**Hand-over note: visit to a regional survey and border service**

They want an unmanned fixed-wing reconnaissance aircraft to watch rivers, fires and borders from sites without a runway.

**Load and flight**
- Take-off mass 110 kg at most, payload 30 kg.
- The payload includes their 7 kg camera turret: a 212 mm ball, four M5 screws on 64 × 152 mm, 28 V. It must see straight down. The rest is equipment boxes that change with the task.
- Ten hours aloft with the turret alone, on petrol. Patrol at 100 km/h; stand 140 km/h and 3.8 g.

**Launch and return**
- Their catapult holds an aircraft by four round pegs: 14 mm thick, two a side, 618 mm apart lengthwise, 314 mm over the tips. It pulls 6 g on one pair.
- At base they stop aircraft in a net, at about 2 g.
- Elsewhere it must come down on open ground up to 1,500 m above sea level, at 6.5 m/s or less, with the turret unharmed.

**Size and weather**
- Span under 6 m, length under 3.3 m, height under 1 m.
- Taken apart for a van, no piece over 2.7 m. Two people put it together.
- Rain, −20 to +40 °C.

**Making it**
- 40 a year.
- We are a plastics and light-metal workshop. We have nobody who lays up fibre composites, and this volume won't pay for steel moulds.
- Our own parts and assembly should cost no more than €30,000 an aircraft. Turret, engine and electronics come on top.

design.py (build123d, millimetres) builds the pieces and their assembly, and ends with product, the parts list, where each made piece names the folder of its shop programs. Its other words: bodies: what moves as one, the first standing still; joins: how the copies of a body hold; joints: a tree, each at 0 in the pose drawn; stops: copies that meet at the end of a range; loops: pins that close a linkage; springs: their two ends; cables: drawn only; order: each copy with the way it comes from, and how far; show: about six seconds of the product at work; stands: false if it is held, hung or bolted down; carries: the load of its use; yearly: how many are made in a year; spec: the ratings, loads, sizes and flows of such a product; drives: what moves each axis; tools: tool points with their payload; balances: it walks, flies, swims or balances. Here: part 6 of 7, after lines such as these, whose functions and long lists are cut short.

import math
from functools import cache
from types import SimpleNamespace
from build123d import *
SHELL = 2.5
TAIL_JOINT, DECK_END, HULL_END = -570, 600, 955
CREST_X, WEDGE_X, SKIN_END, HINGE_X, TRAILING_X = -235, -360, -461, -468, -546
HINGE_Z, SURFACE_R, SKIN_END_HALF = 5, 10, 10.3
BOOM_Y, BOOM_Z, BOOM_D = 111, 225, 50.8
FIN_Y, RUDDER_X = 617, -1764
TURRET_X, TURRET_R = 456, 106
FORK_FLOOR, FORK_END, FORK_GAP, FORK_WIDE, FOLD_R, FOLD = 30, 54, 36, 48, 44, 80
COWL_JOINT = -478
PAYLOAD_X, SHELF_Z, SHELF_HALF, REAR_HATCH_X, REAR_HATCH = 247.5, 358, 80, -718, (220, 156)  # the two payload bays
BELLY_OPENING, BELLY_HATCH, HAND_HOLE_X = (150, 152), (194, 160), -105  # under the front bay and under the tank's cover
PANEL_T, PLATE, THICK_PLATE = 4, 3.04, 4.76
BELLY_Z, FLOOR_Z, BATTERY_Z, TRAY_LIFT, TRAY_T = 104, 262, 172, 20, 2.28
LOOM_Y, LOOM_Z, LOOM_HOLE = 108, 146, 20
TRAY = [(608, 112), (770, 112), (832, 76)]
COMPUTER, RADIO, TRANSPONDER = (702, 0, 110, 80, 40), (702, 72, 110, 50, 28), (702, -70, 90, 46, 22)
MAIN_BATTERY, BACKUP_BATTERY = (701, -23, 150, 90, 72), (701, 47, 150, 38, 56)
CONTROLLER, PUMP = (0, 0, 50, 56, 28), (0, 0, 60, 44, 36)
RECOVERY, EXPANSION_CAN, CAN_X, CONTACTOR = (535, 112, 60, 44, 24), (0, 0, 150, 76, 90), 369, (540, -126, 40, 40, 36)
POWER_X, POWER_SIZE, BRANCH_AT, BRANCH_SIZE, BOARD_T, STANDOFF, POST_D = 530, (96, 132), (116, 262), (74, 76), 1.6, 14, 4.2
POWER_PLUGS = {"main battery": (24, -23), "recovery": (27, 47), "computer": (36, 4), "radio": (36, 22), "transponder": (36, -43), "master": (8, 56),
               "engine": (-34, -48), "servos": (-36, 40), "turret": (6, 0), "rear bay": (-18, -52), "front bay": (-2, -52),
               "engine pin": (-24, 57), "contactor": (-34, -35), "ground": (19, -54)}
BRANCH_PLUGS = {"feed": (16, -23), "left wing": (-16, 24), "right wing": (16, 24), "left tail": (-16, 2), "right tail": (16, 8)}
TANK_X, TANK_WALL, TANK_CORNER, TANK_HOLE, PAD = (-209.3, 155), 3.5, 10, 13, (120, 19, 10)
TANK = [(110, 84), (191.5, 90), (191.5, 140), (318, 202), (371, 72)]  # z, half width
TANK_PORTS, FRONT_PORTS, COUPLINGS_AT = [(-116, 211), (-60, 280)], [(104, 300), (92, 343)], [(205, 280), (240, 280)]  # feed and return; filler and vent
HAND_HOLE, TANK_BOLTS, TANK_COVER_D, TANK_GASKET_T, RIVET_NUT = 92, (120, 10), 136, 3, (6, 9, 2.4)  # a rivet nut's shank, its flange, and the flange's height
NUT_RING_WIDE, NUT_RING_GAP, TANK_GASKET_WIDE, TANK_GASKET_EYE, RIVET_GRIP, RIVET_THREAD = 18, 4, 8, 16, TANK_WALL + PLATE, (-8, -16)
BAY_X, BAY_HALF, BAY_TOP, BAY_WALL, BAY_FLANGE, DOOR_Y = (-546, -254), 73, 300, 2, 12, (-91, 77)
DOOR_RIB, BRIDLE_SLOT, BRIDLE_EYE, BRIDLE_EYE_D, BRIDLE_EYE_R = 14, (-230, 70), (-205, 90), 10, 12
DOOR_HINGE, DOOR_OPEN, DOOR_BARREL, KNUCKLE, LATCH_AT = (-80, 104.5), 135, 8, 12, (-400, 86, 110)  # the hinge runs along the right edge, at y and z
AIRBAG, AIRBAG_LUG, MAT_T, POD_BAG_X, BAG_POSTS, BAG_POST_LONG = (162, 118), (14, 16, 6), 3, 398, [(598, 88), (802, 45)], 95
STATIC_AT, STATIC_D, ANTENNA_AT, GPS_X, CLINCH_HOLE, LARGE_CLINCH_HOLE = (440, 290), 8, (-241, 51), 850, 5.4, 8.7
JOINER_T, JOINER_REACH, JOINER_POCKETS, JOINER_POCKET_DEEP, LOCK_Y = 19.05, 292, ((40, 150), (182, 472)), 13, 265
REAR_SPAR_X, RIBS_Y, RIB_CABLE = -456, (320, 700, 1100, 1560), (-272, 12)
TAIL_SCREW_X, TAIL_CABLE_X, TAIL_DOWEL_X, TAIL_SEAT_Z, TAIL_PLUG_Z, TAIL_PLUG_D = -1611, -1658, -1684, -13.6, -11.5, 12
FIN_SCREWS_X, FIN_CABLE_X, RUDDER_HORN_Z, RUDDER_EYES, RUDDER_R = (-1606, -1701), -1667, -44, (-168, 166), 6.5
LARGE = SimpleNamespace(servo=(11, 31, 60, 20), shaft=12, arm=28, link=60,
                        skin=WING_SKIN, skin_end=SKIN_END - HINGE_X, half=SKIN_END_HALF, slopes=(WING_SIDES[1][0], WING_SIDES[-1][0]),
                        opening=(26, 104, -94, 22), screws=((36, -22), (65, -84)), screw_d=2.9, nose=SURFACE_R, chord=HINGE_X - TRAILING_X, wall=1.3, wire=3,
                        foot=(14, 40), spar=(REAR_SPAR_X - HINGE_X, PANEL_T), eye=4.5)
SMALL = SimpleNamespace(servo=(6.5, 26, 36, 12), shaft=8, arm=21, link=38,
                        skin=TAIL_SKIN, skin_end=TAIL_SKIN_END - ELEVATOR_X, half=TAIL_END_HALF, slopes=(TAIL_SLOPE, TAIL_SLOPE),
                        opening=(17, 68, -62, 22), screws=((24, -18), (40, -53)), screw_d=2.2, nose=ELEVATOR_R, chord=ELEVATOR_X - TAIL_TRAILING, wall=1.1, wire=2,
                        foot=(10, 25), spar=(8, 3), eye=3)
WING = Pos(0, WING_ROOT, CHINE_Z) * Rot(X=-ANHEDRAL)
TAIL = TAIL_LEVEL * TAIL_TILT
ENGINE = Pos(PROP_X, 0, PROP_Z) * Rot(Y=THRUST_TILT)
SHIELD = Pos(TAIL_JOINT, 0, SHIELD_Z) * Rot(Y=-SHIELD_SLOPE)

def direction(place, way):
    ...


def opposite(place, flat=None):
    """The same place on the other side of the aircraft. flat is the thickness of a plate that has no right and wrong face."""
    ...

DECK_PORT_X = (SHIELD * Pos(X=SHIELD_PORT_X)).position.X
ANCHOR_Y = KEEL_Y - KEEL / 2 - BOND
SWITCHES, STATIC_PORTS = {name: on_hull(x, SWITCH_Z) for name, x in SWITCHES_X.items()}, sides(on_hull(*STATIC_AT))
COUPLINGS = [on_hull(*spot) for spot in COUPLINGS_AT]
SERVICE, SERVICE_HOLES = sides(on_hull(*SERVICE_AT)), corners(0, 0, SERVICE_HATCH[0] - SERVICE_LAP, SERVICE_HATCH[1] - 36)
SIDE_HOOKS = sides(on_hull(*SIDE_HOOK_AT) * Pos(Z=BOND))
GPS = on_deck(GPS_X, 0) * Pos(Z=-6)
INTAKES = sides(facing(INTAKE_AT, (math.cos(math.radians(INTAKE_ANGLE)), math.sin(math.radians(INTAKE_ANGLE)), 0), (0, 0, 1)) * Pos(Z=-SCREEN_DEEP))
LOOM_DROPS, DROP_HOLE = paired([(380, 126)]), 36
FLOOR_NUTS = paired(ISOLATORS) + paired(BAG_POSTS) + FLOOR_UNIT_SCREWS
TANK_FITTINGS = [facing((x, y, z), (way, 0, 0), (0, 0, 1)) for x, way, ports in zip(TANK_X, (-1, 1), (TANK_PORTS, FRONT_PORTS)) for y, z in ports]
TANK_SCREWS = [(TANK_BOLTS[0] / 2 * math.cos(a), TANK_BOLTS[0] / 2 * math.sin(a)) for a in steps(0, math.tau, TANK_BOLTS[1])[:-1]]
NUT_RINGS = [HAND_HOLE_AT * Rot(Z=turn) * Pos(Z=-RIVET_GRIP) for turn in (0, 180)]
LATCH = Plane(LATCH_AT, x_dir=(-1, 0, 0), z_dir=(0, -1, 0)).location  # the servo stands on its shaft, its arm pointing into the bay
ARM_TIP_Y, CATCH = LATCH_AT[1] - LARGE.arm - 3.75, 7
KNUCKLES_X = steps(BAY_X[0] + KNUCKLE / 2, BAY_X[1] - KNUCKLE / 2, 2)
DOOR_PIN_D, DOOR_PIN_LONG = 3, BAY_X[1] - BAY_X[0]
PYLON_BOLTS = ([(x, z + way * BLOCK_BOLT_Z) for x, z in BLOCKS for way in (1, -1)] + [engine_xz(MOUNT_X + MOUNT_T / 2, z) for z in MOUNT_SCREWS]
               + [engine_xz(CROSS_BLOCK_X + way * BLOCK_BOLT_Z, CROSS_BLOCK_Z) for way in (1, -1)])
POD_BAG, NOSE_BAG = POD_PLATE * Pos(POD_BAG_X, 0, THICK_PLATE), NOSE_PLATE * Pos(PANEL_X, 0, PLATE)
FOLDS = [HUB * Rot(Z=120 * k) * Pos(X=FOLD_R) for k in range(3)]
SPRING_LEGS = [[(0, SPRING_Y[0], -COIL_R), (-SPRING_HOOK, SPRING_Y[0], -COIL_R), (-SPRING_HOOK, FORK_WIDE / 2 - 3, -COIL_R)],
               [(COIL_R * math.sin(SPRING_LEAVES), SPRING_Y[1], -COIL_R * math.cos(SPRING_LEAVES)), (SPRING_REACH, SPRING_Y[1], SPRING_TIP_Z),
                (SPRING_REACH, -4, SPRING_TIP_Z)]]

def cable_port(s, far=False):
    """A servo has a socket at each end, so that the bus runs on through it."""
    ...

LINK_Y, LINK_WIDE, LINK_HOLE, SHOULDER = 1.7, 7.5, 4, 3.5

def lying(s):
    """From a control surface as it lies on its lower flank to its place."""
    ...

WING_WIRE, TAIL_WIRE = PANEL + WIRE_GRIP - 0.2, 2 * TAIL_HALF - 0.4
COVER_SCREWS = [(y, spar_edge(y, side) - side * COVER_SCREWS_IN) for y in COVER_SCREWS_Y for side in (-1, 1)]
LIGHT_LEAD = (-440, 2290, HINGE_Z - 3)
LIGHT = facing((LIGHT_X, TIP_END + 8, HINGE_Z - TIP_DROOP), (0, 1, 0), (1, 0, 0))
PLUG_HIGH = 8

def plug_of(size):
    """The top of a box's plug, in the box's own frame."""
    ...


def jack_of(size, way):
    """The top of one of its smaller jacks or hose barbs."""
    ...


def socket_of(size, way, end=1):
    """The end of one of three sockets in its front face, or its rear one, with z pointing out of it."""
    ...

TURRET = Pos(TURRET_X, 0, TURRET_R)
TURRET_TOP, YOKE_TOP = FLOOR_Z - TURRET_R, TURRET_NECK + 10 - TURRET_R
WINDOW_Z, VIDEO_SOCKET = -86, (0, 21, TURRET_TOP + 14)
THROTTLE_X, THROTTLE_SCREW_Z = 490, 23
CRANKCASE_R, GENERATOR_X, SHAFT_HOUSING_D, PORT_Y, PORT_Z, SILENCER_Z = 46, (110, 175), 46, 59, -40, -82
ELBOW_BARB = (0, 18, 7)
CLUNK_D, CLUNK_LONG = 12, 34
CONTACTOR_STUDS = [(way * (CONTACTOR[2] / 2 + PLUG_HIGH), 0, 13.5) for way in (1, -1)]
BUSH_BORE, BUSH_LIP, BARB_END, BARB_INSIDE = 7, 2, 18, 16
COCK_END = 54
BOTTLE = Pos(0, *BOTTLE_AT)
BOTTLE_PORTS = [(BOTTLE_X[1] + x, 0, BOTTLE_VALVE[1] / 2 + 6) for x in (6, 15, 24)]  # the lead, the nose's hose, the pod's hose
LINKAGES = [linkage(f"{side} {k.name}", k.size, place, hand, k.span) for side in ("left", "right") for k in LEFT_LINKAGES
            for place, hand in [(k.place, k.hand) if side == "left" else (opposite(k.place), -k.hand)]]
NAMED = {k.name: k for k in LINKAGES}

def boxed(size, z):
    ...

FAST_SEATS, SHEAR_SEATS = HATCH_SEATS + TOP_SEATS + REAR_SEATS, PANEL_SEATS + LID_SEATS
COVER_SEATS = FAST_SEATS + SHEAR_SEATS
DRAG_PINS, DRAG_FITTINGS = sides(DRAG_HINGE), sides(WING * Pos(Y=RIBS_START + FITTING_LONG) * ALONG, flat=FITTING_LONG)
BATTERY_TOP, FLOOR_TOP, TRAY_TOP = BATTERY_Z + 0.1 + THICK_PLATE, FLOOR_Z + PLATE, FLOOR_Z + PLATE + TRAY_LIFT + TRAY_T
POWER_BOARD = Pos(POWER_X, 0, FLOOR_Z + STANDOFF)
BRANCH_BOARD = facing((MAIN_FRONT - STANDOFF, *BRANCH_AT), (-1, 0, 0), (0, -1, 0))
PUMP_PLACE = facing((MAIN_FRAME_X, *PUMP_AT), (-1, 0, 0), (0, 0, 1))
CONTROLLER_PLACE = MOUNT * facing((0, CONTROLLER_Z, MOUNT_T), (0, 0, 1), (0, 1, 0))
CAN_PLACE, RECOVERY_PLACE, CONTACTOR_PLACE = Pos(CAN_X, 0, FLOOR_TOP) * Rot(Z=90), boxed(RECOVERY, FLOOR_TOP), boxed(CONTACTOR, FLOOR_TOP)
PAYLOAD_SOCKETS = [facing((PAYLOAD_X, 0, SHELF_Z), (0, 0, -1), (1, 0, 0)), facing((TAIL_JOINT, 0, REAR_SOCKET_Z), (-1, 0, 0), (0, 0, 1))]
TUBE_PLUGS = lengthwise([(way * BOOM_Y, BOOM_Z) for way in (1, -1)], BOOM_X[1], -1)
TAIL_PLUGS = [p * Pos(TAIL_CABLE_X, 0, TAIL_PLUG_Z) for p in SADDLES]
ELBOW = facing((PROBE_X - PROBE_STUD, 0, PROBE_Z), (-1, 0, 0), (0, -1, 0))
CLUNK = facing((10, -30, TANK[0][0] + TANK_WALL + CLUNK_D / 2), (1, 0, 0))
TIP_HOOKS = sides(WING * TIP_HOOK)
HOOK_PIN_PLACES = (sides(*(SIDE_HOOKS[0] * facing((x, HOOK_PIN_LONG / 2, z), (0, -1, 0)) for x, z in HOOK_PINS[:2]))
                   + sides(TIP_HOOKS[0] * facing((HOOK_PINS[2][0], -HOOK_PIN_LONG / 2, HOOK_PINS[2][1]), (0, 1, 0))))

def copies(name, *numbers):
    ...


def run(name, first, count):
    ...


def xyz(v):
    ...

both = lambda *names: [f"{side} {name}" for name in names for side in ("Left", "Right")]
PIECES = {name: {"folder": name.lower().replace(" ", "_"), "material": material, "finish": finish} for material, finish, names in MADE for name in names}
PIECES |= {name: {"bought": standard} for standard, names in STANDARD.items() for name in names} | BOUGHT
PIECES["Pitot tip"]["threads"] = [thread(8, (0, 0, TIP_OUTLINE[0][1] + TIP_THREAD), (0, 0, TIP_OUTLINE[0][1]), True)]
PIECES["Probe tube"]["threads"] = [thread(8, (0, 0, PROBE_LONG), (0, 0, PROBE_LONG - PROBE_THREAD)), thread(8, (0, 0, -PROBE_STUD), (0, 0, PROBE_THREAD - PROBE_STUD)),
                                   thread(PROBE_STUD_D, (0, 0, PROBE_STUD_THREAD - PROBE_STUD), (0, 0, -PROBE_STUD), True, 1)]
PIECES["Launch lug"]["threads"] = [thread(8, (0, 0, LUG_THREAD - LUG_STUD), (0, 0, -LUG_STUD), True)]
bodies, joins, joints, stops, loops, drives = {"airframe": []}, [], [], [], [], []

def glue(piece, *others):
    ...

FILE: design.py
def hinge(name, on, moves, place, axis, span=None, **more):
    joints.append({"name": name, "type": "hinge", "on": on, "moves": moves, "at": xyz(place), "axis": xyz(direction(place, axis)),
                   **({"range": list(span)} if span else {}), **more})


def put(names, way=None, travel=40, place=Location()):
    names = [names] if isinstance(names, str) else names
    return {"put": names} | ({"from": xyz(direction(place, way)), "travel": travel} if way else {})


def each(names, places, travel=30, way=(0, 0, 1)):
    """One step for each copy, along the axis of its own place."""
    return [put(name, way, travel, place) for name, place in zip(names, places)]


def group(name, steps, way, travel, place=Location()):
    return [{"group": name, "steps": steps}, put("@" + name, way, travel, place)]


X, Y, Z, AFT, RIGHT, BELOW = (1, 0, 0), (0, 1, 0), (0, 0, 1), (-1, 0, 0), (0, -1, 0), (0, 0, -1)

# ---- The eight control surfaces: a servo, a link and a horn in a parallelogram
for n, k in enumerate(LINKAGES):
    side, kind = k.name.title().split()
    right, large = side == "Right", k.size == "large"
    number, pair = 2 * right + n % 2 + 1, right + 1
    k.surface, k.case, k.arm, k.link = f"{side} {kind.lower()}-1", f"{k.size.title()} servo-{number}", f"{k.size.title()} servo arm-{number}", f"{'Wing' if large else 'Tail'} link-{number}"
    k.horn, k.pivots = f"Wing horn-{number}" if large else f"{kind} horn-{pair}", (f"Arm pivot-{n + 1}", f"Horn pivot-{n + 1}")
    k.cover = f"{side} wing servo cover-{n % 2 + 1}" if large else f"{'Tail' if k.hand > 0 else 'Mirrored tail'} servo cover-{pair}"
    k.screws = run(f"{'Wing' if large else 'Tail'} servo screw", 2 * number - 1, 2)
    k.pins = run("Rudder pin", 2 * pair - 1, 2) if kind == "Rudder" else []
    k.caps = [] if kind == "Rudder" else run("Wing end cap", 2 * number - 1, 2) if large else run("Tail end cap", 2 * pair - 1, 2)
    bodies |= {k.name: [k.surface, k.horn, k.pivots[1], *k.pins, *k.caps], f"{k.name} arm": [k.arm, k.pivots[0]], f"{k.name} link": [k.link]}
    glue(k.surface, k.horn, *k.pins, *k.caps)
    hinge(k.name, "airframe", k.name, k.place, Y, k.span)
    hinge(f"{k.name} servo", "airframe", f"{k.name} arm", k.place * Pos(X=k.s.link), Y)
    hinge(f"{k.name} link", f"{k.name} arm", f"{k.name} link", k.place * Pos(k.s.link, k.hand * (LINK_Y + PLATE / 2), k.s.arm), Y)
    loops.append({"between": [f"{k.name} link", k.name], "at": xyz(k.place * Pos(0, k.hand * (LINK_Y + PLATE / 2), k.s.arm)), "axis": xyz(direction(k.place, Y))})
    drives.append({"joint": k.name, "by": [k.case, k.arm], "rated": 5 if large else 2, "peak": 8 if large else 3, "speed": 150 if large else 200})


def fit_servo(k):
    side = (0, k.hand, 0)
    return [*group(f"{k.name} servo", [put([k.case, k.arm]), put(k.link, side, 10, k.place), put(k.pivots[0], side, 12, k.place)], Z, 50, k.place),
            put(k.pivots[1], side, 12, k.place), put(k.cover, Z, 40, k.place), put(k.screws, (-k.s.slopes[0], 0, 1), 15, k.place)]


def hang(k, outward):
    """The surface, with its horn and its caps, goes onto its hinge eyes."""
    return group(k.name, [put(k.surface), put(k.horn, Z, 30, k.place * lying(k.s)), put(k.caps[0], [-v for v in outward], 10), put(k.caps[1], outward, 10)],
                 AFT, 30, k.place)


# ---- Turret, propeller, throttle, parachute door
# Recovery: the engine stops, its blades fold, the latch lets the door go, and the canopy leaves by the belly. The aircraft sinks at 5.5 m/s on its back, nose a little down, which
# spares the turret, and lands on two airbags that break the shear screws of the nose lid and the cowl lid.
bodies |= {"turret yoke": ["Turret yoke-1"], "turret ball": ["Turret ball-1", "Day window-1", "Infrared window-1"], "throttle": ["Throttle valve-1"],
           "latch": ["Large servo arm-5"], "door": ["Parachute door-1"],
           "propeller": ["Propeller shaft-1", "Propeller hub-1", *run("Hub screw", 1, 6), *run("Blade washer", 1, 6),
                         *(f"{name}-{n}" for name in ("Spring arbor", "Blade spring", "Blade bolt", "Blade nut") for n in (1, 2, 3))]}
hinge("pan", "airframe", "turret yoke", TURRET * Pos(Z=YOKE_TOP + 10), Z)
hinge("tilt", "turret yoke", "turret ball", TURRET, Y, (-100, 10))
hinge("propeller", "airframe", "propeller", ENGINE * Pos(X=60), X)
hinge("throttle", "airframe", "throttle", ENGINE * Pos(X=THROTTLE_X), Y, (0, 90))
hinge("latch", "airframe", "latch", LATCH, Y, (0, 90))
hinge("door", "airframe", "door", Pos(KNUCKLES_X[1], *DOOR_HINGE), AFT, (0, DOOR_OPEN), after={"latch": 90}, holds_by=["Large servo arm-5", "Parachute door-1"])
stops += [{"joint": "door", "at": end, "between": ["Parachute door-1", "Parachute bay-1"]} for end in (0, DOOR_OPEN)]
springs = []
for n, fold in enumerate(FOLDS, 1):
    bodies[f"blade {n}"] = [f"Blade-{n}", f"Blade bush-{n}"]
    glue(*bodies[f"blade {n}"])
    hinge(f"fold {n}", "propeller", f"blade {n}", fold, Y, (0, FOLD), holds_by="load")
    stops += [{"joint": f"fold {n}", "at": end, "between": [f"Blade-{n}", "Propeller hub-1"]} for end in (0, FOLD)]
    springs.append({"copy": f"Blade spring-{n}", "from": ["propeller", xyz(fold * Pos(*SPRING_LEGS[0][-1]))],
                    "to": [f"blade {n}", xyz(fold * Pos(*SPRING_LEGS[1][-1]))]})
drives += [{"joint": "pan", "by": ["Turret base-1", "Turret yoke-1"], "rated": 1, "peak": 2, "speed": 90},
           {"joint": "tilt", "by": ["Turret yoke-1", "Turret ball-1"], "rated": 0.6, "peak": 1.2, "speed": 90},
           {"joint": "propeller", "by": ["Engine-1", "Propeller shaft-1"], "rated": 14, "peak": 16, "speed": 6800 * 6},
           {"joint": "throttle", "by": ["Throttle body-1", "Throttle valve-1"], "rated": 0.5, "peak": 1, "speed": 200},
           {"joint": "latch", "by": ["Large servo-5", "Large servo arm-5"], "rated": 5, "peak": 8, "speed": 200}]


# ---- Wings and tail, each built aside
def wing(side):
    n = 1 + (side == "Right")
    place, out = (WING, Y) if n == 1 else (opposite(WING), RIGHT)
    outward = xyz(direction(place, out))
    lower, upper, spar, tip = (f"{side} {name}-1" for name in ("lower skin", "upper skin", "spar", "wing tip"))
    rear, root, cover, plug, hook = f"Wing rear spar-{n}", f"Root rib-{n}", f"Socket cover-{n}", f"Wing plug-{n}", f"Net hook-{n + 2}"
    ribs, frames, eyes = [f"{kind} rib {k}-{n}" for kind in ("Nose", "Rear")
                          for k in "ABCD"], copies(f"{side} wing servo frame", 1, 2), run("Wing hinge eye", 6 * n - 5, 6)
    light, flap, aileron = ("Red light-1", "Green light-1")[n - 1], NAMED[f"{side.lower()} flap"], NAMED[f"{side.lower()} aileron"]
    (nose, floor, roof), pin = (f"{side} {kind} liner-1" for kind in ("nose", "lower", "upper")), f"Hook pin-{n + 4}"
    fitting, holder, inward = f"Drag fitting-{n}", f"Lamp holder-{n}", [-v for v in outward]
    for skin, liner in ((lower, floor), (upper, roof)):
        glue(skin, spar, rear, root, tip, *ribs, *frames, nose, liner, fitting)
    glue(lower, upper)
    glue(spar, root, cover)
    glue(rear, *eyes, fitting)
    glue(root, plug, fitting)
    glue(tip, hook, pin, holder)
    glue(holder, light)
    return group(f"{side} wing", [
        put(lower), put([nose, floor], Z, 80, place),
        *group(f"{side} spar", [put(spar), put(cover, X, 10), put(run("Socket screw", len(COVER_SCREWS) * (n - 1) + 1, len(COVER_SCREWS)), X, 15)], Z, 80, place),
        *group(f"{side} root rib", [put(root), put(plug, out, 30, place)], Z, 80, place), *group(f"{side} rear spar", [put(rear), put(eyes, X, 30)], Z, 60, place),
        put(ribs, Z, 80, place), put([*frames, fitting], Z, 60, place), put(roof, Z, 60, place), put(upper, Z, 60, place),
        *hang(flap, outward), *hang(aileron, outward),
        put(f"Wing hinge wire-{n}", inward, WING_WIRE), put(f"Wing socket-{n}", inward, 20),
        *group(f"{side} tip", [put(tip), put(hook, Z, 40, TIP_HOOKS[n - 1]), put(pin, Z, 30, HOOK_PIN_PLACES[n + 3]),
                               put(holder, out, 20, place), put(light, out, 20, place)], out, 40, place),
        *fit_servo(flap), *fit_servo(aileron)],
                 out, JOINER_REACH + 20, place) + [put([f"Wing lock screw-{n}", f"Drag lock screw-{n}"], BELOW, 30, place)]


def tail():
    inside = ["Tail rear spar-1", *copies("Saddle rib", 1, 2), *copies("Tail rib", 1, 2), *(f"{name}-1" for name in both("elevator servo frame", "tail tip"))]
    strips = copies("Tail nose strip", 1, 2)
    glue("Tail lower skin-1", "Tail upper skin-1", *inside, *strips)
    glue("Tail upper skin-1", *inside, *strips)
    glue("Tail spar-1", *inside[1:5], *inside[7:])
    glue("Tail rear spar-1", *run("Tail hinge eye", 1, 6))
    steps = [put("Tail lower skin-1"), *(put(strip, Z, 30, TAIL) for strip in strips),
             *group("tail spar", [put("Tail spar-1"), *(put(f"{name}-{n}", way, 600) for name in ("Saddle rib", "Tail rib") for n, way in ((1, Y), (2, RIGHT))),
                                  put(copies("Tail sleeve", 1, 2), Z, 30, TAIL), put(copies("Tail plug", 1, 2), BELOW, 20, TAIL)], Z, 40, TAIL),
             *group("tail rear spar", [put("Tail rear spar-1"), put(run("Tail hinge eye", 1, 6), X, 25, TAIL)], Z, 30, TAIL), put(inside[5:7], Z, 40, TAIL),
             put("Tail upper skin-1", Z, 30, TAIL)]
    fins = []
    for n, side, out in ((1, "Left", Y), (2, "Right", RIGHT)):
        elevator, rudder = NAMED[f"{side.lower()} elevator"], NAMED[f"{side.lower()} rudder"]
        steps += [*hang(elevator, out), *fit_servo(elevator),
                  *group(f"{side} tail tip", [put(f"{side} tail tip-1"), pressed(f"{side} tail tip-1", run("Fin insert", 2 * n - 1, 2), out)], out, 90)]
        fins += [*group(f"{side} fin", [put(f"{side} fin-1"), *group(rudder.name, [put(rudder.surface), put(rudder.horn, Z, 20, rudder.place * lying(SMALL))], AFT, 30),
                                        put(rudder.pins[0], BELOW, 70), put(rudder.pins[1], Z, 70), *fit_servo(rudder)], out, 50),
                 put(run("Fin screw", 2 * n - 1, 2), out, 35)]
    return group("tail", [*steps, put("Tail hinge wire-1", Y, TAIL_WIRE + 10), *fins], Z, 40, TAIL) + [put(copies(name, 1, 2), Z, 40, TAIL)
                                                                                                         for name in ("Tail washer", "Tail screw")]


def with_inserts(host, numbers, way=None):
    """A shell with the inserts for the cover that it carries."""
    joins.extend([f"Cover insert-{n}", host, "press"] for n in numbers)
    return [put(host, way, 60), *each(copies("Cover insert", *numbers), [COVER_SEATS[n - 1] for n in numbers], 12)]


def cover_screws(numbers):
    return each([f"Cover screw-{n}" if n <= len(FAST_SEATS) else f"Lid screw-{n - len(FAST_SEATS)}" for n in numbers], [COVER_SEATS[n - 1] for n in numbers], 15)


def pressed(host, names, way, travel=20, place=Location()):
    joins.extend([name, host, "press"] for name in names)
    return put(names, way, travel, place)


def tank_port(n, *path):
    """A fitting is pushed into its bush."""
    # The bush is buttoned into the tank's wall by hand, and presses on it only when the fitting is in
    fitting = f"Tank fitting-{n - 1}" if n > 1 else "Fuel cock-1"
    joins.append([fitting, f"Tank bush-{n}", "press"])
    return {"put": [fitting], "path": [list(move) for move in path]}


def nut_ring(n):
    """A half goes through the hand hole on end, and is laid down inside."""
    place, r = NUT_RINGS[n - 1], (TANK_BOLTS[0] + NUT_RING_WIDE) / 2
    return {"put": [f"Tank nut ring-{n}"], "turn": {"at": xyz(place * Pos(Y=r)), "axis": xyz(direction(place, X)), "angle": 90},
            "path": [xyz(direction(place, move)) for move in ((-r / 2, -r, 0), (0, 0, 2 * r + 20))]}


def both_sides(name, count, travel, first=1, each_side=None):
    """Copies that go in from the left and from the right; each_side is how many of that name a side has."""
    return [put(run(name, first + k * (each_side or count), count), way, travel) for k, way in enumerate((Y, RIGHT))]


def doublers(kind, *frames, lean=0.42):
    """A left and a right doubler slide down the hull's sides."""
    names = [f"{name}-1" for name in both(f"{kind} doubler")]
    for name in names:
        glue(name, "Hull-1", "Deck-1", *(f"{frame} frame-1" for frame in frames))
    return [put(name, (0, way * lean, math.sqrt(1 - lean ** 2)), 190) for name, way in zip(names, (1, -1))]


def boom(n):
    return group(f"boom {n}", [put(f"Boom head-{n}"), pressed(f"Boom head-{n}", [f"Tail insert-{n}"], Z, 20, TAIL), put(f"Tail dowel-{n}", Z, 20, TAIL),
                               put(f"Tail socket-{n}", Z, 20, TAIL), put(f"Tail tube-{n}", X, 100), put(f"Tube sleeve-{n}", Z, 60),
                               *group(f"bung {n}", [put(f"Tube bung-{n}"), put(f"Tube plug-{n}", AFT, 20)], X, 30)], AFT, 350)


def propeller():
    steps = [put("Propeller hub-1")]
    for n, fold in enumerate(FOLDS, 1):
        steps += [*group(f"blade {n}", [put(f"Blade-{n}"), put(f"Blade bush-{n}", Y, 40, fold)], X, 40, fold),
                  put(copies("Blade washer", n, n + 3), Z, 30, fold), put(f"Blade spring-{n}", Y, 40, fold),
                  put(f"Spring arbor-{n}", Y, 20, fold),
                  put(f"Blade bolt-{n}", RIGHT, 80, fold), put(f"Blade nut-{n}", Y, 15, fold)]
    return group("propeller", steps, AFT, 40, ENGINE) + [put(run("Hub screw", 1, 6), AFT, 40, ENGINE)]


ON_HATCH, ON_TOP, ON_REAR, ON_PANEL, ON_LID = range(1, 7), range(7, 16), range(16, 20), range(20, 22), range(22, 28)
ON_FRONT = [n for n in ON_TOP if COVER_SEATS[n - 1].position.X > COWL_JOINT]
FRAMES = [f"{name} frame-1" for name in ("Nose", "Bay", "Turret", "Tank", "Main", "Tail", "Rear")]
SILLS = [f"{side} nose sill-1" for side in ("Left", "Right", "Rear")]
glue("Hull-1", *FRAMES, "Deck-1", "Nose cone-1", *SILLS[:2], *run("Nut bar", 1, 8), "Parachute bay-1", "Left root fairing-1", "Right root fairing-1",
     "Hook foot-1", "Hook foot-2", "Probe frame-1", "Nose scoop-1", *run("Lug boss", 1, 4), *copies("Hook plate", 1, 2), *copies("Static port", 1, 2))
glue("Deck-1", *FRAMES[3:], *SILLS, "Left root fairing-1", "Right root fairing-1", "Deck liner-1", "Front deck liner-1")
glue("Equipment floor-1", *FRAMES[:4], "Probe frame-1")
glue("Battery floor-1", *FRAMES[:2])
glue("Payload shelf-1", *FRAMES[2:4])
glue("Rear frame-1", *copies("Pylon plate", 1, 2))
glue("Deck blanket-1", "Deck-1")
glue("Cone blanket-1", "Left tail cone-1", "Right tail cone-1")
glue("Cooling baffle-1", "Baffle seal-1")
glue("Ridge beam-1", *FRAMES[3:5], *copies("Tank pad", 5, 6))
glue("Main frame-1", *copies("Tank pad", 7, 9, 10, 11))
glue("Tank frame-1", "Tank pad-8", *copies("Hook plate", 1, 2))
glue("Nose cone-1", "Probe tube-1", *SILLS[:2])
glue(SILLS[2], *SILLS[:2])
glue("Left tail cone-1", "Right tail cone-1")
glue("Left rear cowl-1", "Right rear cowl-1")
glue("Front cowl-1", *copies("Intake screen", 1, 2))
glue("Nose hatch-1", "Satellite antenna-1", "Lid gasket-1")
glue("Hatch gasket-1", "Nose cone-1", *SILLS)

glue("Probe tube-1", "Probe dowel-1")
glue("Parachute bay-1", "Door pin-1")
for n, side in ((1, "Left"), (2, "Right")):
    glue(f"Keel beam-{n}", *FRAMES[2:], *copies("Tank pad", n, n + 2), *run("Lug boss", 2 * n - 1, 2), f"Bridle anchor-{n}")
    glue(f"Drag pin-{n}", f"Drag dowel-{n}")
    glue(f"Saddle rib-{n}", f"Tail sleeve-{n}", f"Tail plug-{n}")
    glue(f"{side} tail cone-1", f"Tube socket-{n}")
    glue(f"Tube bung-{n}", f"Tail tube-{n}", f"Tube plug-{n}")
    glue(f"Tail tube-{n}", f"Tube sleeve-{n}")
    glue(f"Net hook-{n}", f"Hook foot-{n}", f"Hook plate-{n}", *run("Hook pin", 2 * n - 1, 2))
    glue(f"Boom head-{n}", f"Tail tube-{n}", f"Tail dowel-{n}", f"Tail socket-{n}")
joins += [["Air filter-1", "Throttle body-1", "clamp"], ["Fuel pick-up-1", "Fuel tank-1", "rests"],
          *([f"Rivet nut-{n}", held, "stake"] for n, (x, _) in enumerate(TANK_SCREWS, 1) for held in ("Fuel tank-1", f"Tank nut ring-{1 + (x < 0)}"))]

order = [
    put("Hull-1"), put(run("Nut bar", 5, 4), Z, 260), *(put(run("Nut bar", 2 * n - 1, 2), BELOW, 200, place) for n, place in enumerate(SERVICE, 1)),
    *group("skeleton", [put("Main frame-1"), put(copies("Frame grommet", 1, 2), X, 12), pressed("Main frame-1", run("Standoff", 5, 4), X),
                        put(copies("Keel beam", 1, 2), X, 400), put("Tank frame-1", X, 200), put(copies("Bridle anchor", 1, 2), BELOW, 90), *both_sides("Anchor screw", 4, 30),
                        *group("payload shelf", [put("Payload shelf-1"), pressed("Payload shelf-1", run("Payload nut", 1, 4), Z), put("Payload socket-1", BELOW, 30),
                                                 put("Socket nut-1", Z, 25)], X, 20),
                        put("Turret frame-1", X, 20), *both_sides("Lug boss", 2, 20)], Z, 280),
    put([*FRAMES[:2], "Probe frame-1"], Z, 240), put("Nose scoop-1", Z, 80), {"put": ["Battery floor-1"], "path": [[6, 0, 0], [0, 0, 200]]},
    *both_sides("Launch lug", 2, 80), *({"put": run(name, first, 2), "path": [[0, way * 50, 0], [0, 0, -120]]} for name in ("Lug washer", "Lug nut") for first, way in ((1, -1), (3, 1))),
    put("Link antenna-1", BELOW, 20), put("Antenna nut-1", Z, 320),
    put("Branch board-1", AFT, 30), put(run("Board screw", 5, 4), AFT, 15), put("Fuel pump-1", AFT, 30), put(copies("Unit screw", 1, 2), AFT, 15),
    put("Wing joiner-1", Z, 120), put(copies("Joiner bolt", 1, 2), X, 45), put(copies("Joiner nut", 1, 2), AFT, 15), put("Pylon block-1", Z, 100),
    put(copies("Front block bolt", 1, 2), X, 50),
    put(run("Tank pad", 1, 4), Z, 240), put(copies("Tank pad", 7, 9, 10, 11), X, 20), put("Tank pad-8", AFT, 20),
    *group("tank", [put("Fuel tank-1"), nut_ring(1), nut_ring(2), put(run("Rivet nut", 1, len(TANK_SCREWS)), BELOW, 20), pressed("Fuel tank-1", copies("Tank bush", 1, 2), AFT),
                    pressed("Fuel tank-1", copies("Tank bush", 3, 4), X)], Z, 320),
    tank_port(1, (-75, 0, 0), (0, 0, 200)), tank_port(2, (-33, 0, 0), (0, 0, 16), (-70, 0, 0), (0, 0, 200)),
    {"group": "parachute bay", "steps": [
        put("Parachute bay-1"), {"put": ["Large servo-5", "Large servo arm-5"], "path": [[0, -45, 0], [0, 0, -100]]},
        {"put": ["Latch cap-1"], "path": [[0, -45, 0], [0, 0, -80]]}, put(copies("Latch screw", 1, 2), RIGHT, 170), put("Parachute-1", BELOW, 200),
        {"put": ["Parachute door-1"], "turn": {"at": [LATCH_AT[0], ARM_TIP_Y, LATCH_AT[2] + PLATE / 2], "axis": list(X), "angle": 4}, "path": [[0, -CATCH - 1, 0], [0, 0, -30]]},
        put("Door pin-1", AFT, DOOR_PIN_LONG + 30)]}, {"put": ["@parachute bay"], "path": [[0, 0, 6], [-340, 0, 0]]},
    *group("tail frame", [put("Tail frame-1"), put("Pylon block-2", X, 20), put(copies("Rear block bolt", 1, 2), AFT, 30),
                          pressed("Tail frame-1", run("Payload nut", 5, 4), X), put("Payload socket-2", AFT, 30), put("Socket nut-2", X, 25),
                          *group("tail cone", [step for n, half, way in ((1, "Left tail cone-1", None), (2, "Right tail cone-1", RIGHT)) for step in
                                               (*with_inserts(half, ON_REAR[2 * n - 2:2 * n], way), pressed(half, run("Cone insert", 2 * n - 1, 2), X),
                                                pressed(half, copies("Tube lock insert", n), BELOW, 110), put(f"Tube socket-{n}", X, 20))], AFT, 30),
                          put(run("Cone screw", 1, 4), X, 25)], AFT, 60),
    *group("rear frame", [put("Rear frame-1"), put("Gas bottle-1", X, 70), put(copies("Bottle screw", 1, 2), X, 15)], Z, 220),
    put(copies("Pylon plate", 1, 2), Z, 120),
    *({"put": run("Pylon bolt", first + side, 2), "path": [[0, way * 25, 0], [ahead, 0, 0], [0, 0, 200]]}
      for first, ahead in ((1, -10), (3, 30)) for side, way in ((0, 1), (len(PYLON_BOLTS), -1))),
    *doublers("rear", "Rear", "Tail"), *each(copies("Drag pin", 1, 2), DRAG_PINS, 30), put(copies("Drag dowel", 1, 2), X, 20),
    *doublers("root"), *doublers("tank", "Main", "Tank", lean=0.44),
    *group("ridge beam", [put("Ridge beam-1"), put(copies("Tank pad", 5, 6), BELOW, 10)], Z, 50),
    put(["Main battery-1", "Backup battery-1"], Z, 200), put(run("Battery screw", 1, 8), Z, 20),
    *group("equipment floor", [put("Equipment floor-1"), put(copies("Floor grommet", 1, 2), Z, 12),
                               pressed("Equipment floor-1", run("Standoff", 1, 4) + run("Clinch nut", 1, len(FLOOR_NUTS)), BELOW),
                               pressed("Equipment floor-1", run("Payload nut", 9, 4), Z)], Z, 180),
    tank_port(3, (36, 0, 0), (0, 0, 150)), tank_port(4, (36, 0, 0), (0, 0, 150)),
    {"put": ["Fuel pick-up-1"], "path": [[0, 0, 20], [HAND_HOLE_X - CLUNK.position.X - CLUNK_LONG / 2, -CLUNK.position.Y, 0], [0, 0, -90]]}, put("Tank gasket-1", BELOW, 30),
    *group("tank cover", [put("Tank cover-1"), put("Drain valve-1", BELOW, 20), put("Drain nut-1", Z, 20)], BELOW, 40), put(run("Tank screw", 1, len(TANK_SCREWS)), BELOW, 20),
    *each(["Refuelling coupling-1", "Tank vent-1"], COUPLINGS, 35),
    *each(copies("Coupling nut", 1, 2), COUPLINGS, 28, BELOW), *each(copies("Static port", 1, 2), STATIC_PORTS, 12, BELOW),
    *(step for n, place in enumerate(SIDE_HOOKS, 1) for step in (put(f"Hook plate-{n}", BELOW, 20, place), put(f"Hook foot-{n}", Z, 20, place), put(f"Net hook-{n}", Z, 40, place))),
    *each(run("Hook pin", 1, 4), HOOK_PIN_PLACES, 20), *doublers("front", lean=0.44),
    put(["Recovery controller-1", "Expansion can-1", "Starter contactor-1"], Z, 120), put(run("Floor screw", 1, 6), Z, 15),
    put(["Turret base-1", "Turret yoke-1", "Turret ball-1", "Day window-1", "Infrared window-1"], BELOW, 200), put(run("Turret screw", 1, 4), Z, 20),
    put("Power board-1", Z, 80), put(run("Board screw", 1, 4), Z, 15), put(run("Tray isolator", 1, 4), Z, 20),
    *group("avionics", [put("Avionics tray-1"), pressed("Avionics tray-1", run("Clinch nut", len(FLOOR_NUTS) + 1, 6), BELOW), put(["Flight computer-1", "Radio-1", "Transponder-1"], Z, 20),
                        put(run("Box screw", 1, 6), Z, 15)], Z, 80), put(run("Tray screw", 1, 4), Z, 15),
    *each(["Master switch-1", *copies("Safety switch", 1, 2), "Ground socket-1"], SWITCHES.values(), 35), *each(run("Switch nut", 1, 4), SWITCHES.values(), 28, BELOW),
    *group("nose", [*with_inserts("Nose cone-1", (3, 6)), *with_inserts(SILLS[0], (2,), Y), *with_inserts(SILLS[1], (5,), RIGHT), *with_inserts(SILLS[2], (1, 4), Z)],
           Z, 160),
    *group("deck", [put("Deck-1"), put(["Deck liner-1", "Front deck liner-1"], BELOW, 100)], Z, 300),
    put("Left root fairing-1", Y, JOINER_REACH + 180, WING), put("Right root fairing-1", RIGHT, JOINER_REACH + 180, opposite(WING)),
    put("Deck blanket-1", Z, 280), put("Cone blanket-1", AFT, 200),
    *group("firewall", [put("Firewall-1"), put("Firewall grommet-1", Z, 12, SHIELD)], Z, 280), *both_sides("Firewall screw", 2, 15),
    put(copies("Firewall nut", 1, 2), RIGHT, 10), put(copies("Firewall nut", 3, 4), Y, 10),
    *group("engine mount", [put("Engine mount-1"), put("Engine controller-1", X, 20, ENGINE), put(copies("Unit screw", 3, 4), X, 15, ENGINE)], Z, 120, ENGINE),
    *both_sides("Pylon bolt", 3, 25, 5, len(PYLON_BOLTS)),
    *group("engine", [put(["Engine-1", "Left cylinder-1", "Right cylinder-1", "Silencer-1", "Starter-generator-1", "Propeller shaft-1"]),
                      {"put": ["Exhaust wrap-1"], "in_place": "wound"}, put("Left shroud-1", Y, 100), put("Right shroud-1", RIGHT, 100), *both_sides("Shroud screw", 2, 15),
                      *group("baffle", [put("Cooling baffle-1"), put("Baffle seal-1", X, 10, ENGINE)], X, 20, ENGINE),
                      put(run("Engine isolator", 1, 4), X, 20, ENGINE), *both_sides("Engine isolator", 2, 20, 5)],
           Z, 190, ENGINE), put(run("Engine screw", 1, 4), X, 30, ENGINE), *both_sides("Bearer screw", 2, 20),
    put("Pylon block-3", Z, 40, ENGINE), *both_sides("Pylon bolt", 2, 25, 8, len(PYLON_BOLTS)),
    put(["Throttle body-1", "Throttle valve-1"], X, 60, ENGINE), put(copies("Throttle screw", 1, 2), X, 25, ENGINE), put("Air filter-1", X, 25, ENGINE),
    *(put(names, Z, 30, ENGINE) for names in ("Pod airbag plate-1", copies("Plate bolt", 1, 2) + copies("Plate screw", 1, 2), "Airbag mat-1", "Pod airbag-1",
                                              copies("Airbag screw", 3, 4))),
    *group("rear cowl", with_inserts("Left rear cowl-1", ON_TOP[:2]) + with_inserts("Right rear cowl-1", ON_TOP[4:6], RIGHT), AFT, 420), put("Tail pipe-1", Y, 80),
    *group("front cowl", with_inserts("Front cowl-1", ON_FRONT) + each(copies("Intake screen", 1, 2), INTAKES, 50), (1, 0, 0.13), 320), *both_sides("Cowl screw", 2, 50),
    *group("top cowl", with_inserts("Top cowl-1", ON_LID), (-0.13, 0, 1), 140), *cover_screws(ON_TOP),
    put("Cowl lid-1", Z, 50), *cover_screws(ON_LID),
    *propeller(),
    *group("probe", [put("Probe tube-1"), put("Probe dowel-1", X, 10), put("Probe arms-1", X, 20), put("Pitot tip-1", X, 40)], X, 130),
    *({"put": [name], "path": [[-12, 0, 0], [0, 0, 130]]} for name in ("Probe nut-1", "Pitot elbow-1")),
    *(put(names, Z, 130) for names in (run("Airbag post", 1, 4), "Nose airbag plate-1", run("Post screw", 1, 4), "Nose airbag-1", copies("Airbag screw", 1, 2))),
    put("Hatch gasket-1", Z, 120),
    *group("nose hatch", [*with_inserts("Nose hatch-1", ON_PANEL), put("Satellite antenna-1", BELOW, 20, GPS), put("Lid gasket-1", Z, 40)], Z, 120),
    *cover_screws(ON_HATCH),
    put("Nose lid-1", Z, 60), *cover_screws(ON_PANEL), put("Rear payload hatch-1", BELOW, 30), *cover_screws(ON_REAR),
    put(copies("Belly hatch", 1, 2), BELOW, 20), put(run("Belly screw", 1, 8), BELOW, 15),
    *(step for n, place in enumerate(SERVICE, 1) for step in (put(f"Service hatch-{n}", Z, 20, place), put(run("Service screw", 4 * n - 3, 4), Z, 15, place))),
    *boom(1), *boom(2),
    put(copies("Tube lock washer", 1, 2), BELOW, 50), put(copies("Tube lock screw", 1, 2), BELOW, 90), *tail(), *wing("Left"), *wing("Right")]


def cable(d, *points, place=Location(), finish="black rubber"):
    """A cable along the corners of its way, which it rounds as widely as the legs allow, up to six diameters."""
    points = [(place * Pos(Vector(p))).position for p in points]
    ways = [(b - a).normalized() for a, b in zip(points, points[1:])]
    turns = [0] + [math.tan(math.radians(a.get_angle(b)) / 2) for a, b in zip(ways, ways[1:])] + [0]
    room = [((b - a).length - 0.4) / (p + q or 1) for a, b, p, q in zip(points, points[1:], turns, turns[1:])]
    cuts = [0] + [turn * min(6 * d, before, after) for turn, before, after in zip(turns[1:], room, room[1:])] + [0]
    through = []
    for a, b, way, first, last in zip(points, points[1:], ways, cuts, cuts[1:]):
        a, b = a + way * first, b - way * last
        through += [["airframe", xyz(p), xyz(way)] for p in ([a, b] if (b - a).length > 1 or not first * last else [(a + b) / 2])]
    return {"d": d, "finish": finish, "through": through}


def out_of(place, point, far):
    """The end of a cable at a plug, and the first corner of its way."""
    return [(place * Pos(Vector(point) + (0, 0, z))).position for z in (0, far)]


def into(place, point, far):
    return out_of(place, point, far)[::-1]


def power(name, far):
    return out_of(POWER_BOARD, (*POWER_PLUGS[name], BOARD_T), far)


def branch(name, far):
    return out_of(BRANCH_BOARD, (*BRANCH_PLUGS[name], BOARD_T), far)


def battery_lead(size, d, y, *start):
    """From a battery's plug along under the tray, and up behind it at y, clear of the tray's sway on its mounts."""
    rise = into(boxed(size, BATTERY_TOP), plug_of(size), UNDER_TRAY - BATTERY_TOP - plug_of(size).Z)
    return cable(d, *start, (BEHIND_TRAY, y, UNDER_TRAY + 43), (BEHIND_TRAY, y, UNDER_TRAY), *rise, finish="red rubber")


def box_lead(name, size, d):
    return cable(d, *power(name, OVER_BOXES - FLOOR_Z - STANDOFF - BOARD_T), *into(boxed(size, TRAY_TOP), plug_of(size), OVER_BOXES - TRAY_TOP - plug_of(size).Z))


def keel_run(way, out, up, drop, top=322):
    """From over the floor, down through it, and aft through the frames; out, up and drop give its place in the bundle."""
    x, y = LOOM_DROPS[0]
    return [(x + drop, way * (y + out), top), (x + drop, way * (y + out), 230), (x + drop, way * (LOOM_Y + out), LOOM_Z + up), (-256, way * (LOOM_Y + out), LOOM_Z + up)]


def firewall_way(x, y, low, top=412):
    """A line that has come in by a pylon plate's window rises from the height low through the firewall's grommet."""
    return [(DECK_PORT_X + x, y, low), (DECK_PORT_X + x, y, top)]


def bay_socket(n, way, far):
    """A lead leaves the side of a payload socket."""
    return within(PAYLOAD_SOCKETS[n], (0, way * far, -18), (0, way * 6, -18))


def within(place, *points):
    return [(place * Pos(Vector(p))).position for p in points]


def port_of(name, far):
    k = NAMED["left " + name]
    port = cable_port(k.s, far)
    return within(k.place, (port.X, k.hand * port.Y, 0))[0]


def mirrored_way(points, way):
    return [(x, way * y, z) for x, y, z in map(tuple, points)]


def computer_socket(way, far):
    return out_of(COMPUTER_PLACE * socket_of(COMPUTER, way), (0, 0, 0), far)


def switch(name, far, x=0.0, y=0.0):
    """A lead leaves the back of a switch."""
    return out_of(SWITCHES[name] * Rot(X=180), (x, y, 21.9 if name == "ground" else 25.9), far)


def contactor(way, far):
    stud = Vector(CONTACTOR_STUDS[way < 0])
    return within(CONTACTOR_PLACE, stud, stud + (way * far, 0, 0))


def bottle(n, far):
    return into(BOTTLE, BOTTLE_PORTS[n], far)


def jack(place, size, way, far):
    return out_of(place, jack_of(size, way), far)


COMPUTER_PLACE, RADIO_PLACE, UNDER_TRAY, BEHIND_TRAY, OVER_BOXES = boxed(COMPUTER, TRAY_TOP), boxed(RADIO, TRAY_TOP), 278.5, TRAY[0][0] - 22, 354
PLUG_X, PLUG_Z = RIB_CABLE
SOCKET_WAY = [(-335, 150, 300), (-335, 110, 335), *within(WING, (PLUG_X, -120, PLUG_Z), (PLUG_X, -26.5, PLUG_Z))]  # with slack for 70 more
BUS_X = HINGE_X + cable_port(LARGE).X
WING_WAYS = [[*within(WING, (PLUG_X, 22, PLUG_Z), (PLUG_X, 110, PLUG_Z), (BUS_X, 260, HINGE_Z)), port_of("flap", True)],
             [port_of("flap", False), port_of("aileron", True)],
             [port_of("aileron", False), *within(WING, (BUS_X, 2090, HINGE_Z), (-432, 2190, HINGE_Z), LIGHT_LEAD, LIGHT.position)]]
TUBE_SOCKET_WAY = within(TUBE_PLUGS[0], (0, 0, -60), (0, 0, -17.5))
BOOM_WAY = [*out_of(TUBE_PLUGS[0], (0, 0, 22), 30), (-720, BOOM_Y + 9, BOOM_Z), (-1400, BOOM_Y + 9, BOOM_Z), (-1520, BOOM_Y, BOOM_Z - 3), (TAIL_CABLE_X + 24, BOOM_Y, BOOM_Z + 2),
            *into(TAIL_PLUGS[0] * Rot(X=180), (0, 0, 9.3), 8)]
ELEVATOR_WAY = [*out_of(TAIL_PLUGS[0], (0, 0, 6), 9), *within(TAIL, (TAIL_CABLE_X - 1.7, BOOM_Y + 30, 0)), port_of("elevator", False)]
FIN_WAY = [port_of("elevator", True), *within(TAIL, (TAIL_CABLE_X - 1.7, 440, 0), (FIN_CABLE_X, 520, 0), (FIN_CABLE_X, FIN_Y, 0)), port_of("rudder", False) + (0, 0, 36),
           port_of("rudder", False)]
HOSE, GAS, COAX, DATA = "#c8a040 plastic", "#e8e8e0 plastic", "#b89878 plastic", "#3a6ea8 plastic"

# ---- Supply
# One rail of 28 V, 16 A at the units' ratings and 20 A at the servos' peak. The main battery feeds it through a fuse of 25 A and a relay of 35 A.
# The starter-generator and its controller hang on the battery's second outlet (50 A) through a contactor of their own: 42 A for cranking, 18 A of charge in flight.
# Three switches stand in the left side of the nose, and are worked in this order:
#   master key: its first pole works the relay, so that avionics, turret and servos can be tested; its second breaks the backup battery's lead. Off, nothing draws current
#   recovery pin: while it is in, the recovery controller is disarmed. It is pulled when the flight computer is up
#   engine pin, fused 1 A from the rail: while it is in, the contactor is open, and ignition, pump and starter are dead. It is pulled last
# The ground socket beside them, fused 10 A, lies on the main battery ahead of the relay: it charges that battery, and with the master on feeds the rail and charges the other.
# Each branch of the rail has its fuse:
#   flight, 5 A: flight computer (satellite antenna by coax, pitot and both static ports by hose), radio (link antenna by coax), transponder; a cable each
#   turret, 5 A: its two motors, encoders, drivers and slip ring are inside it; one cable
#   bays, 5 A: a cable to each bay's socket
#   servos, 15 A: one cable along the left keel beam to the branch board, which has a resettable fuse for each of
#       left and right wing, 3 A: through the root plug to flap servo, aileron servo and position light, one after another
#       left and right tail, 1.5 A: through the plugs at both ends of the tail tube to elevator servo and rudder servo
#   charger, 2 A: the recovery controller, which keeps the backup battery full
# Recovery has its own rail: the backup battery feeds only the recovery controller, which works the latch servo and the gas bottle's valve by a lead each. Once armed it
# opens the parachute on command, or by itself when the main rail or the flight computer falls silent.
# The engine controller drives starter-generator, ignition, injector, throttle servo and fuel pump. Each servo has its driver and encoder inside.
# Every cable from a board has both leads of the rail and the CAN pair, which has a terminator on each board. Video stays off that pair: the turret and each bay have
# an Ethernet lead to the radio.
# The hoses and the bridle's two ropes are listed with the cables
cables = [
    battery_lead(MAIN_BATTERY, 7, 6, *power("main battery", 44)),
    box_lead("computer", COMPUTER, 6), box_lead("radio", RADIO, 5), box_lead("transponder", TRANSPONDER, 4),
    cable(3, *power("master", 58), (590, 126, 336), *switch("master", 34, -3.5)[::-1]),
    cable(3, *power("engine pin", 74), (560, 128, 350), (625, 134, 338), *switch("engine", 30)[::-1]),
    cable(5, *power("ground", 88), (575, 20, 365), (585, 120, 356), (700, 126, 350), *switch("ground", 26)[::-1], finish="red rubber"),
    cable(3, *power("contactor", 56), *into(CONTACTOR_PLACE, (0, 0, CONTACTOR[4] + PLUG_HIGH), 24)),
    cable(5, *power("turret", 40), *into(TURRET, (0, 0, TURRET_TOP + 14), 41.6)),
    cable(4, *power("front bay", 30), (470, -92, 345), (420, -100, 358), (345, -84, 370), (322, -50, 378), *bay_socket(0, 1, 40)),
    cable(4, *power("rear bay", 38), *keel_run(-1, -3.5, -4, -10, 316), (-500, -104.5, 142), (-552, -95, 150), *bay_socket(1, -1, 45)),
    cable(8, *power("servos", 52), *keel_run(1, 0, 4.3, 0, 330)[:-1], (-244, LOOM_Y, LOOM_Z + 4.3), (-292, 84, LOOM_Z + 4.3), (-292, 84, 200), *branch("feed", 57)[::-1]),
    # Engine: the starter's lead, then enable and CAN
    cable(7, *jack(boxed(MAIN_BATTERY, BATTERY_TOP), MAIN_BATTERY, -1, 21.6), (735, -126, UNDER_TRAY), *contactor(1, 40)[::-1], finish="red rubber"),
    cable(7, *contactor(-1, 40), *keel_run(-1, 0, 4.5, 0, UNDER_TRAY + 8), (-360, -86, LOOM_Z + 4.5),
          (-360, -86, 332), firewall_way(-5, 0, 332)[0], *into(CONTROLLER_PLACE, plug_of(CONTROLLER), 42), finish="red rubber"),
    cable(4, *power("engine", 46), *keel_run(-1, 3.5, -4, 10), (-380, -86, LOOM_Z - 4), (-380, -86, 298), firewall_way(4, 0, 384)[0], *jack(CONTROLLER_PLACE, CONTROLLER, 0, 49)[::-1]),
    # Ethernet
    cable(4, *out_of(RADIO_PLACE * socket_of(RADIO, 0, -1), (0, 0, 0), 24), (590, 60, 334), *into(TURRET, VIDEO_SOCKET, 58), finish=DATA),
    cable(3, *jack(RADIO_PLACE, RADIO, 0, 15), (690, 104, 338), (585, 104, 338), (480, 60, 362), (420, 25, 378), (320, 25, 378), *bay_socket(0, -1, 30), finish=DATA),
    cable(3, *jack(RADIO_PLACE, RADIO, -1, 18), (640, 50, 341), (470, -60, 341), *keel_run(-1, 5.9, 1.2, -4, 341), (-460, -111, 147), (-505, -87, 150), (-552, -87, 200), (-552, 45, 200),
          *bay_socket(1, 1, 45), finish=DATA),
    # Antennas, pitot and static ports
    cable(4, *jack(RADIO_PLACE, RADIO, 1, 24), (600, 112, 347), *keel_run(1, 0.3, -6, 10, 340)[:-1], (-241, LOOM_Y, LOOM_Z - 6), (*ANTENNA_AT, LOOM_Z - 6),
          (*ANTENNA_AT, BELLY_Z - SHELL + 12), finish=COAX),
    cable(3, *computer_socket(1, 40), *into(GPS * Rot(X=180), (0, 0, 14), 24), finish=COAX),
    cable(5, *computer_socket(-1, 40), *within(ELBOW, Vector(ELBOW_BARB) + (0, 34, 0), ELBOW_BARB), finish="clear"),
    *(cable(4, *jack(COMPUTER_PLACE, COMPUTER, way, 13), (600, way * 36, 348), (470, way * 110, 348), *into(port * Rot(X=180), (0, 0, 16), 30), finish="clear")
      for way, port in zip((1, -1), STATIC_PORTS)),
    # Recovery
    cable(5, *power("recovery", 42), *into(RECOVERY_PLACE, plug_of(RECOVERY), 22)),
    battery_lead(BACKUP_BATTERY, 4, 30, *switch("master", 14, 2, 3), (612, 108, UNDER_TRAY + 43), (612, 52, UNDER_TRAY + 43)),
    cable(4, *switch("master", 22, 2, -3), (590, 142, 321), *jack(RECOVERY_PLACE, RECOVERY, -1, 24)[::-1], finish="red rubber"),
    cable(3, *switch("recovery", 22), (660, 122, 296), *out_of(RECOVERY_PLACE * socket_of(RECOVERY, 0), (0, 0, 0), 24)[::-1]),
    cable(3, *jack(RECOVERY_PLACE, RECOVERY, 1, 28), *keel_run(1, 6, -0.6, -10), (-290, 114, 143), (-360, 84, 143), (-360, 84, 196),
          *into(LATCH * Rot(X=90), (cable_port(LARGE).X - LARGE.link, 0, -cable_port(LARGE, True).Y), 20)),
    cable(3, *jack(RECOVERY_PLACE, RECOVERY, 0, 34), *keel_run(1, 4.6, -4.6, -4, 327), (-290, 110, 138), (-348, 84, 138), (-348, 84, 252), *bottle(0, 18)),
    # Gas, from the bottle's valve to each airbag
    cable(5, *within(NOSE_BAG, (-AIRBAG[0] / 2, 30, 10), (-122, 30, 10)), (470, 76, 366), *keel_run(1, -4.6, -2.6, 7, 352), (-330, 82, 143.4), (-330, 82, 258), *bottle(1, 24), finish=GAS),
    cable(5, *bottle(2, 40)[::-1], (-374, 42, 358), *firewall_way(-7, -10, 358), *within(ENGINE, (534, -48, -60), (508, -44, 20)),
          *within(POD_BAG, (108, -44, 10), (AIRBAG[0] / 2, -44, 10)), finish=GAS),
    # Wings and tail
    cable(5, *branch("left wing", 50), *SOCKET_WAY),
    cable(5, *branch("right wing", 40), (-275, 80, 305), (-275, -120, 305), *mirrored_way(SOCKET_WAY, -1)),
    cable(2.5, *branch("left tail", 130), (-430, 122, 270), (-495, 116, 262), *TUBE_SOCKET_WAY),
    cable(2.5, *branch("right tail", 150), (-385, 85, 328), (-385, -BOOM_Y, 328), (-400, -BOOM_Y, 312), (-445, -BOOM_Y, 275), *mirrored_way(TUBE_SOCKET_WAY, -1)),
    *(cable(d, *mirrored_way(points, way)) for way in (1, -1) for d, points in zip((4, 4, 3, 2.5, 2.5, 2.5), WING_WAYS + [BOOM_WAY, ELEVATOR_WAY, FIN_WAY])),
    # From the engine controller to the pump, to the engine's harness and to the throttle
    cable(4, *jack(CONTROLLER_PLACE, CONTROLLER, -1, 40), (-340, 11, 380), (-340, 11, 341), (-298, -109, 341), *into(PUMP_PLACE, plug_of(PUMP), 34)),
    cable(7, *jack(CONTROLLER_PLACE, CONTROLLER, 1, 26), *within(ENGINE, (521, -24, -46), (505, -70, -10), (440, -82, 0), (404, -82, 0), (404, -CRANKCASE_R + 1, 0)),
          finish="black silicone"),
    cable(3, *out_of(CONTROLLER_PLACE * Rot(Y=90), (-18, -8, CONTROLLER[2] / 2), 18), *within(ENGINE, (THROTTLE_X, 34, -38), (THROTTLE_X, 34, -16))),
    # Fuel: from the weighted pick-up through cock and pump to the injector, and from its regulator back to the tank; sleeved against fire above the firewall
    cable(6, *out_of(CLUNK * Rot(X=180), (0, 0, 0), 40), (-110, -56, 211), *into(TANK_FITTINGS[0] * Rot(X=180), (0, 0, BARB_INSIDE), 30), finish=HOSE),
    cable(6, *out_of(TANK_FITTINGS[0], (0, 0, COCK_END), 55), *into(PUMP_PLACE, jack_of(PUMP, 1), 50), finish=HOSE),
    cable(6, *jack(PUMP_PLACE, PUMP, -1, 60), (-320, -66, 358), *firewall_way(4, -10, 358), *within(ENGINE, (534, -12, -70), (503, 0, -45), (503, 0, -17)), finish=HOSE),
    cable(6, *out_of(TANK_FITTINGS[1], (0, 0, BARB_END), 21), (-248, -75, 352), (-320, -63, 352), *firewall_way(6, 9, 352), *within(ENGINE, (545, 12, -60), (470, 0, -45), (470, 0, -17)),
          finish=HOSE),
    # From the tank to the refuelling coupling; and from under its roof through the expansion can to the vent
    cable(6, *out_of(TANK_FITTINGS[2], (0, 0, BARB_END), COUPLINGS_AT[0][0] - TANK_X[1] - BARB_END), *into(COUPLINGS[0] * Rot(X=180), (0, 0, 25.9), 30), finish=HOSE),
    cable(6, *out_of(TANK_FITTINGS[3] * Rot(X=180), (0, 0, BARB_INSIDE), 14), (95, 40, TANK[-1][0] - TANK_WALL - 3.5), finish=HOSE),
    cable(6, *out_of(TANK_FITTINGS[3], (0, 0, BARB_END), 30), (275, 92, 360), (300, 66, 382), *jack(CAN_PLACE, EXPANSION_CAN, 1, 19)[::-1], finish=HOSE),
    cable(6, *jack(CAN_PLACE, EXPANSION_CAN, -1, 22), (338, 88, 376), (308, 122, 345), *into(COUPLINGS[1] * Rot(X=180), (0, 0, 25.9), 50), finish=HOSE),

    # The parachute's bridle: each leg leaves by its slot in the belly, and is spliced through the eye of an anchor
    *(cable(4, *mirrored_way([(BAY_X[1] - 40, 62, BELLY_Z + DOOR_RIB), (BAY_X[1] - 18, 68, BELLY_Z + 4), (BAY_X[1] + 4, BRIDLE_SLOT[1], BELLY_Z + 4),
                              (BRIDLE_SLOT[0] + 2, BRIDLE_SLOT[1], BRIDLE_EYE[1] - 2), (BRIDLE_EYE[0] - 2, BRIDLE_SLOT[1] + 4, BRIDLE_EYE[1] - 2),
                              (BRIDLE_EYE[0] - 2, ANCHOR_Y, BRIDLE_EYE[1] - 2)], way), finish="white fabric") for way in (1, -1))]

# Kilograms; with the turret's 7 the payload is 30. Both bays full, or 4 kg in the front one alone, keep the balance between x -160 and -200 from full tank to empty
FRONT_PAYLOAD, REAR_PAYLOAD, FUEL = 14, 9, 18

product = {
    "name": "Fixed-wing reconnaissance drone", "yearly": 40, "pieces": PIECES, "bodies": bodies, "joins": joins, "joints": joints, "stops": stops, "loops": loops,
    "springs": springs, "drives": drives,
    "cables": cables, "order": order, "balances": True, "stands": False,  # it flies, and has no undercarriage: on the ground its four lugs lie in a cradle
    "tools": [{"on": "Turret ball-1", "at": [TURRET_X, 0, TURRET_R + WINDOW_Z], "payload_kg": 0},
              {"on": "Payload shelf-1", "at": [PAYLOAD_X, 0, SHELF_Z], "payload_kg": FRONT_PAYLOAD},
              {"on": "Tail frame-1", "at": [TAIL_JOINT, 0, BOOM_Z], "payload_kg": REAR_PAYLOAD}],
    "carries": [{"on": ["Payload shelf-1"], "newtons": 10 * FRONT_PAYLOAD}, {"on": ["Tail frame-1"], "newtons": 10 * REAR_PAYLOAD},
                {"on": ["Fuel tank-1"], "newtons": 10 * FUEL}],
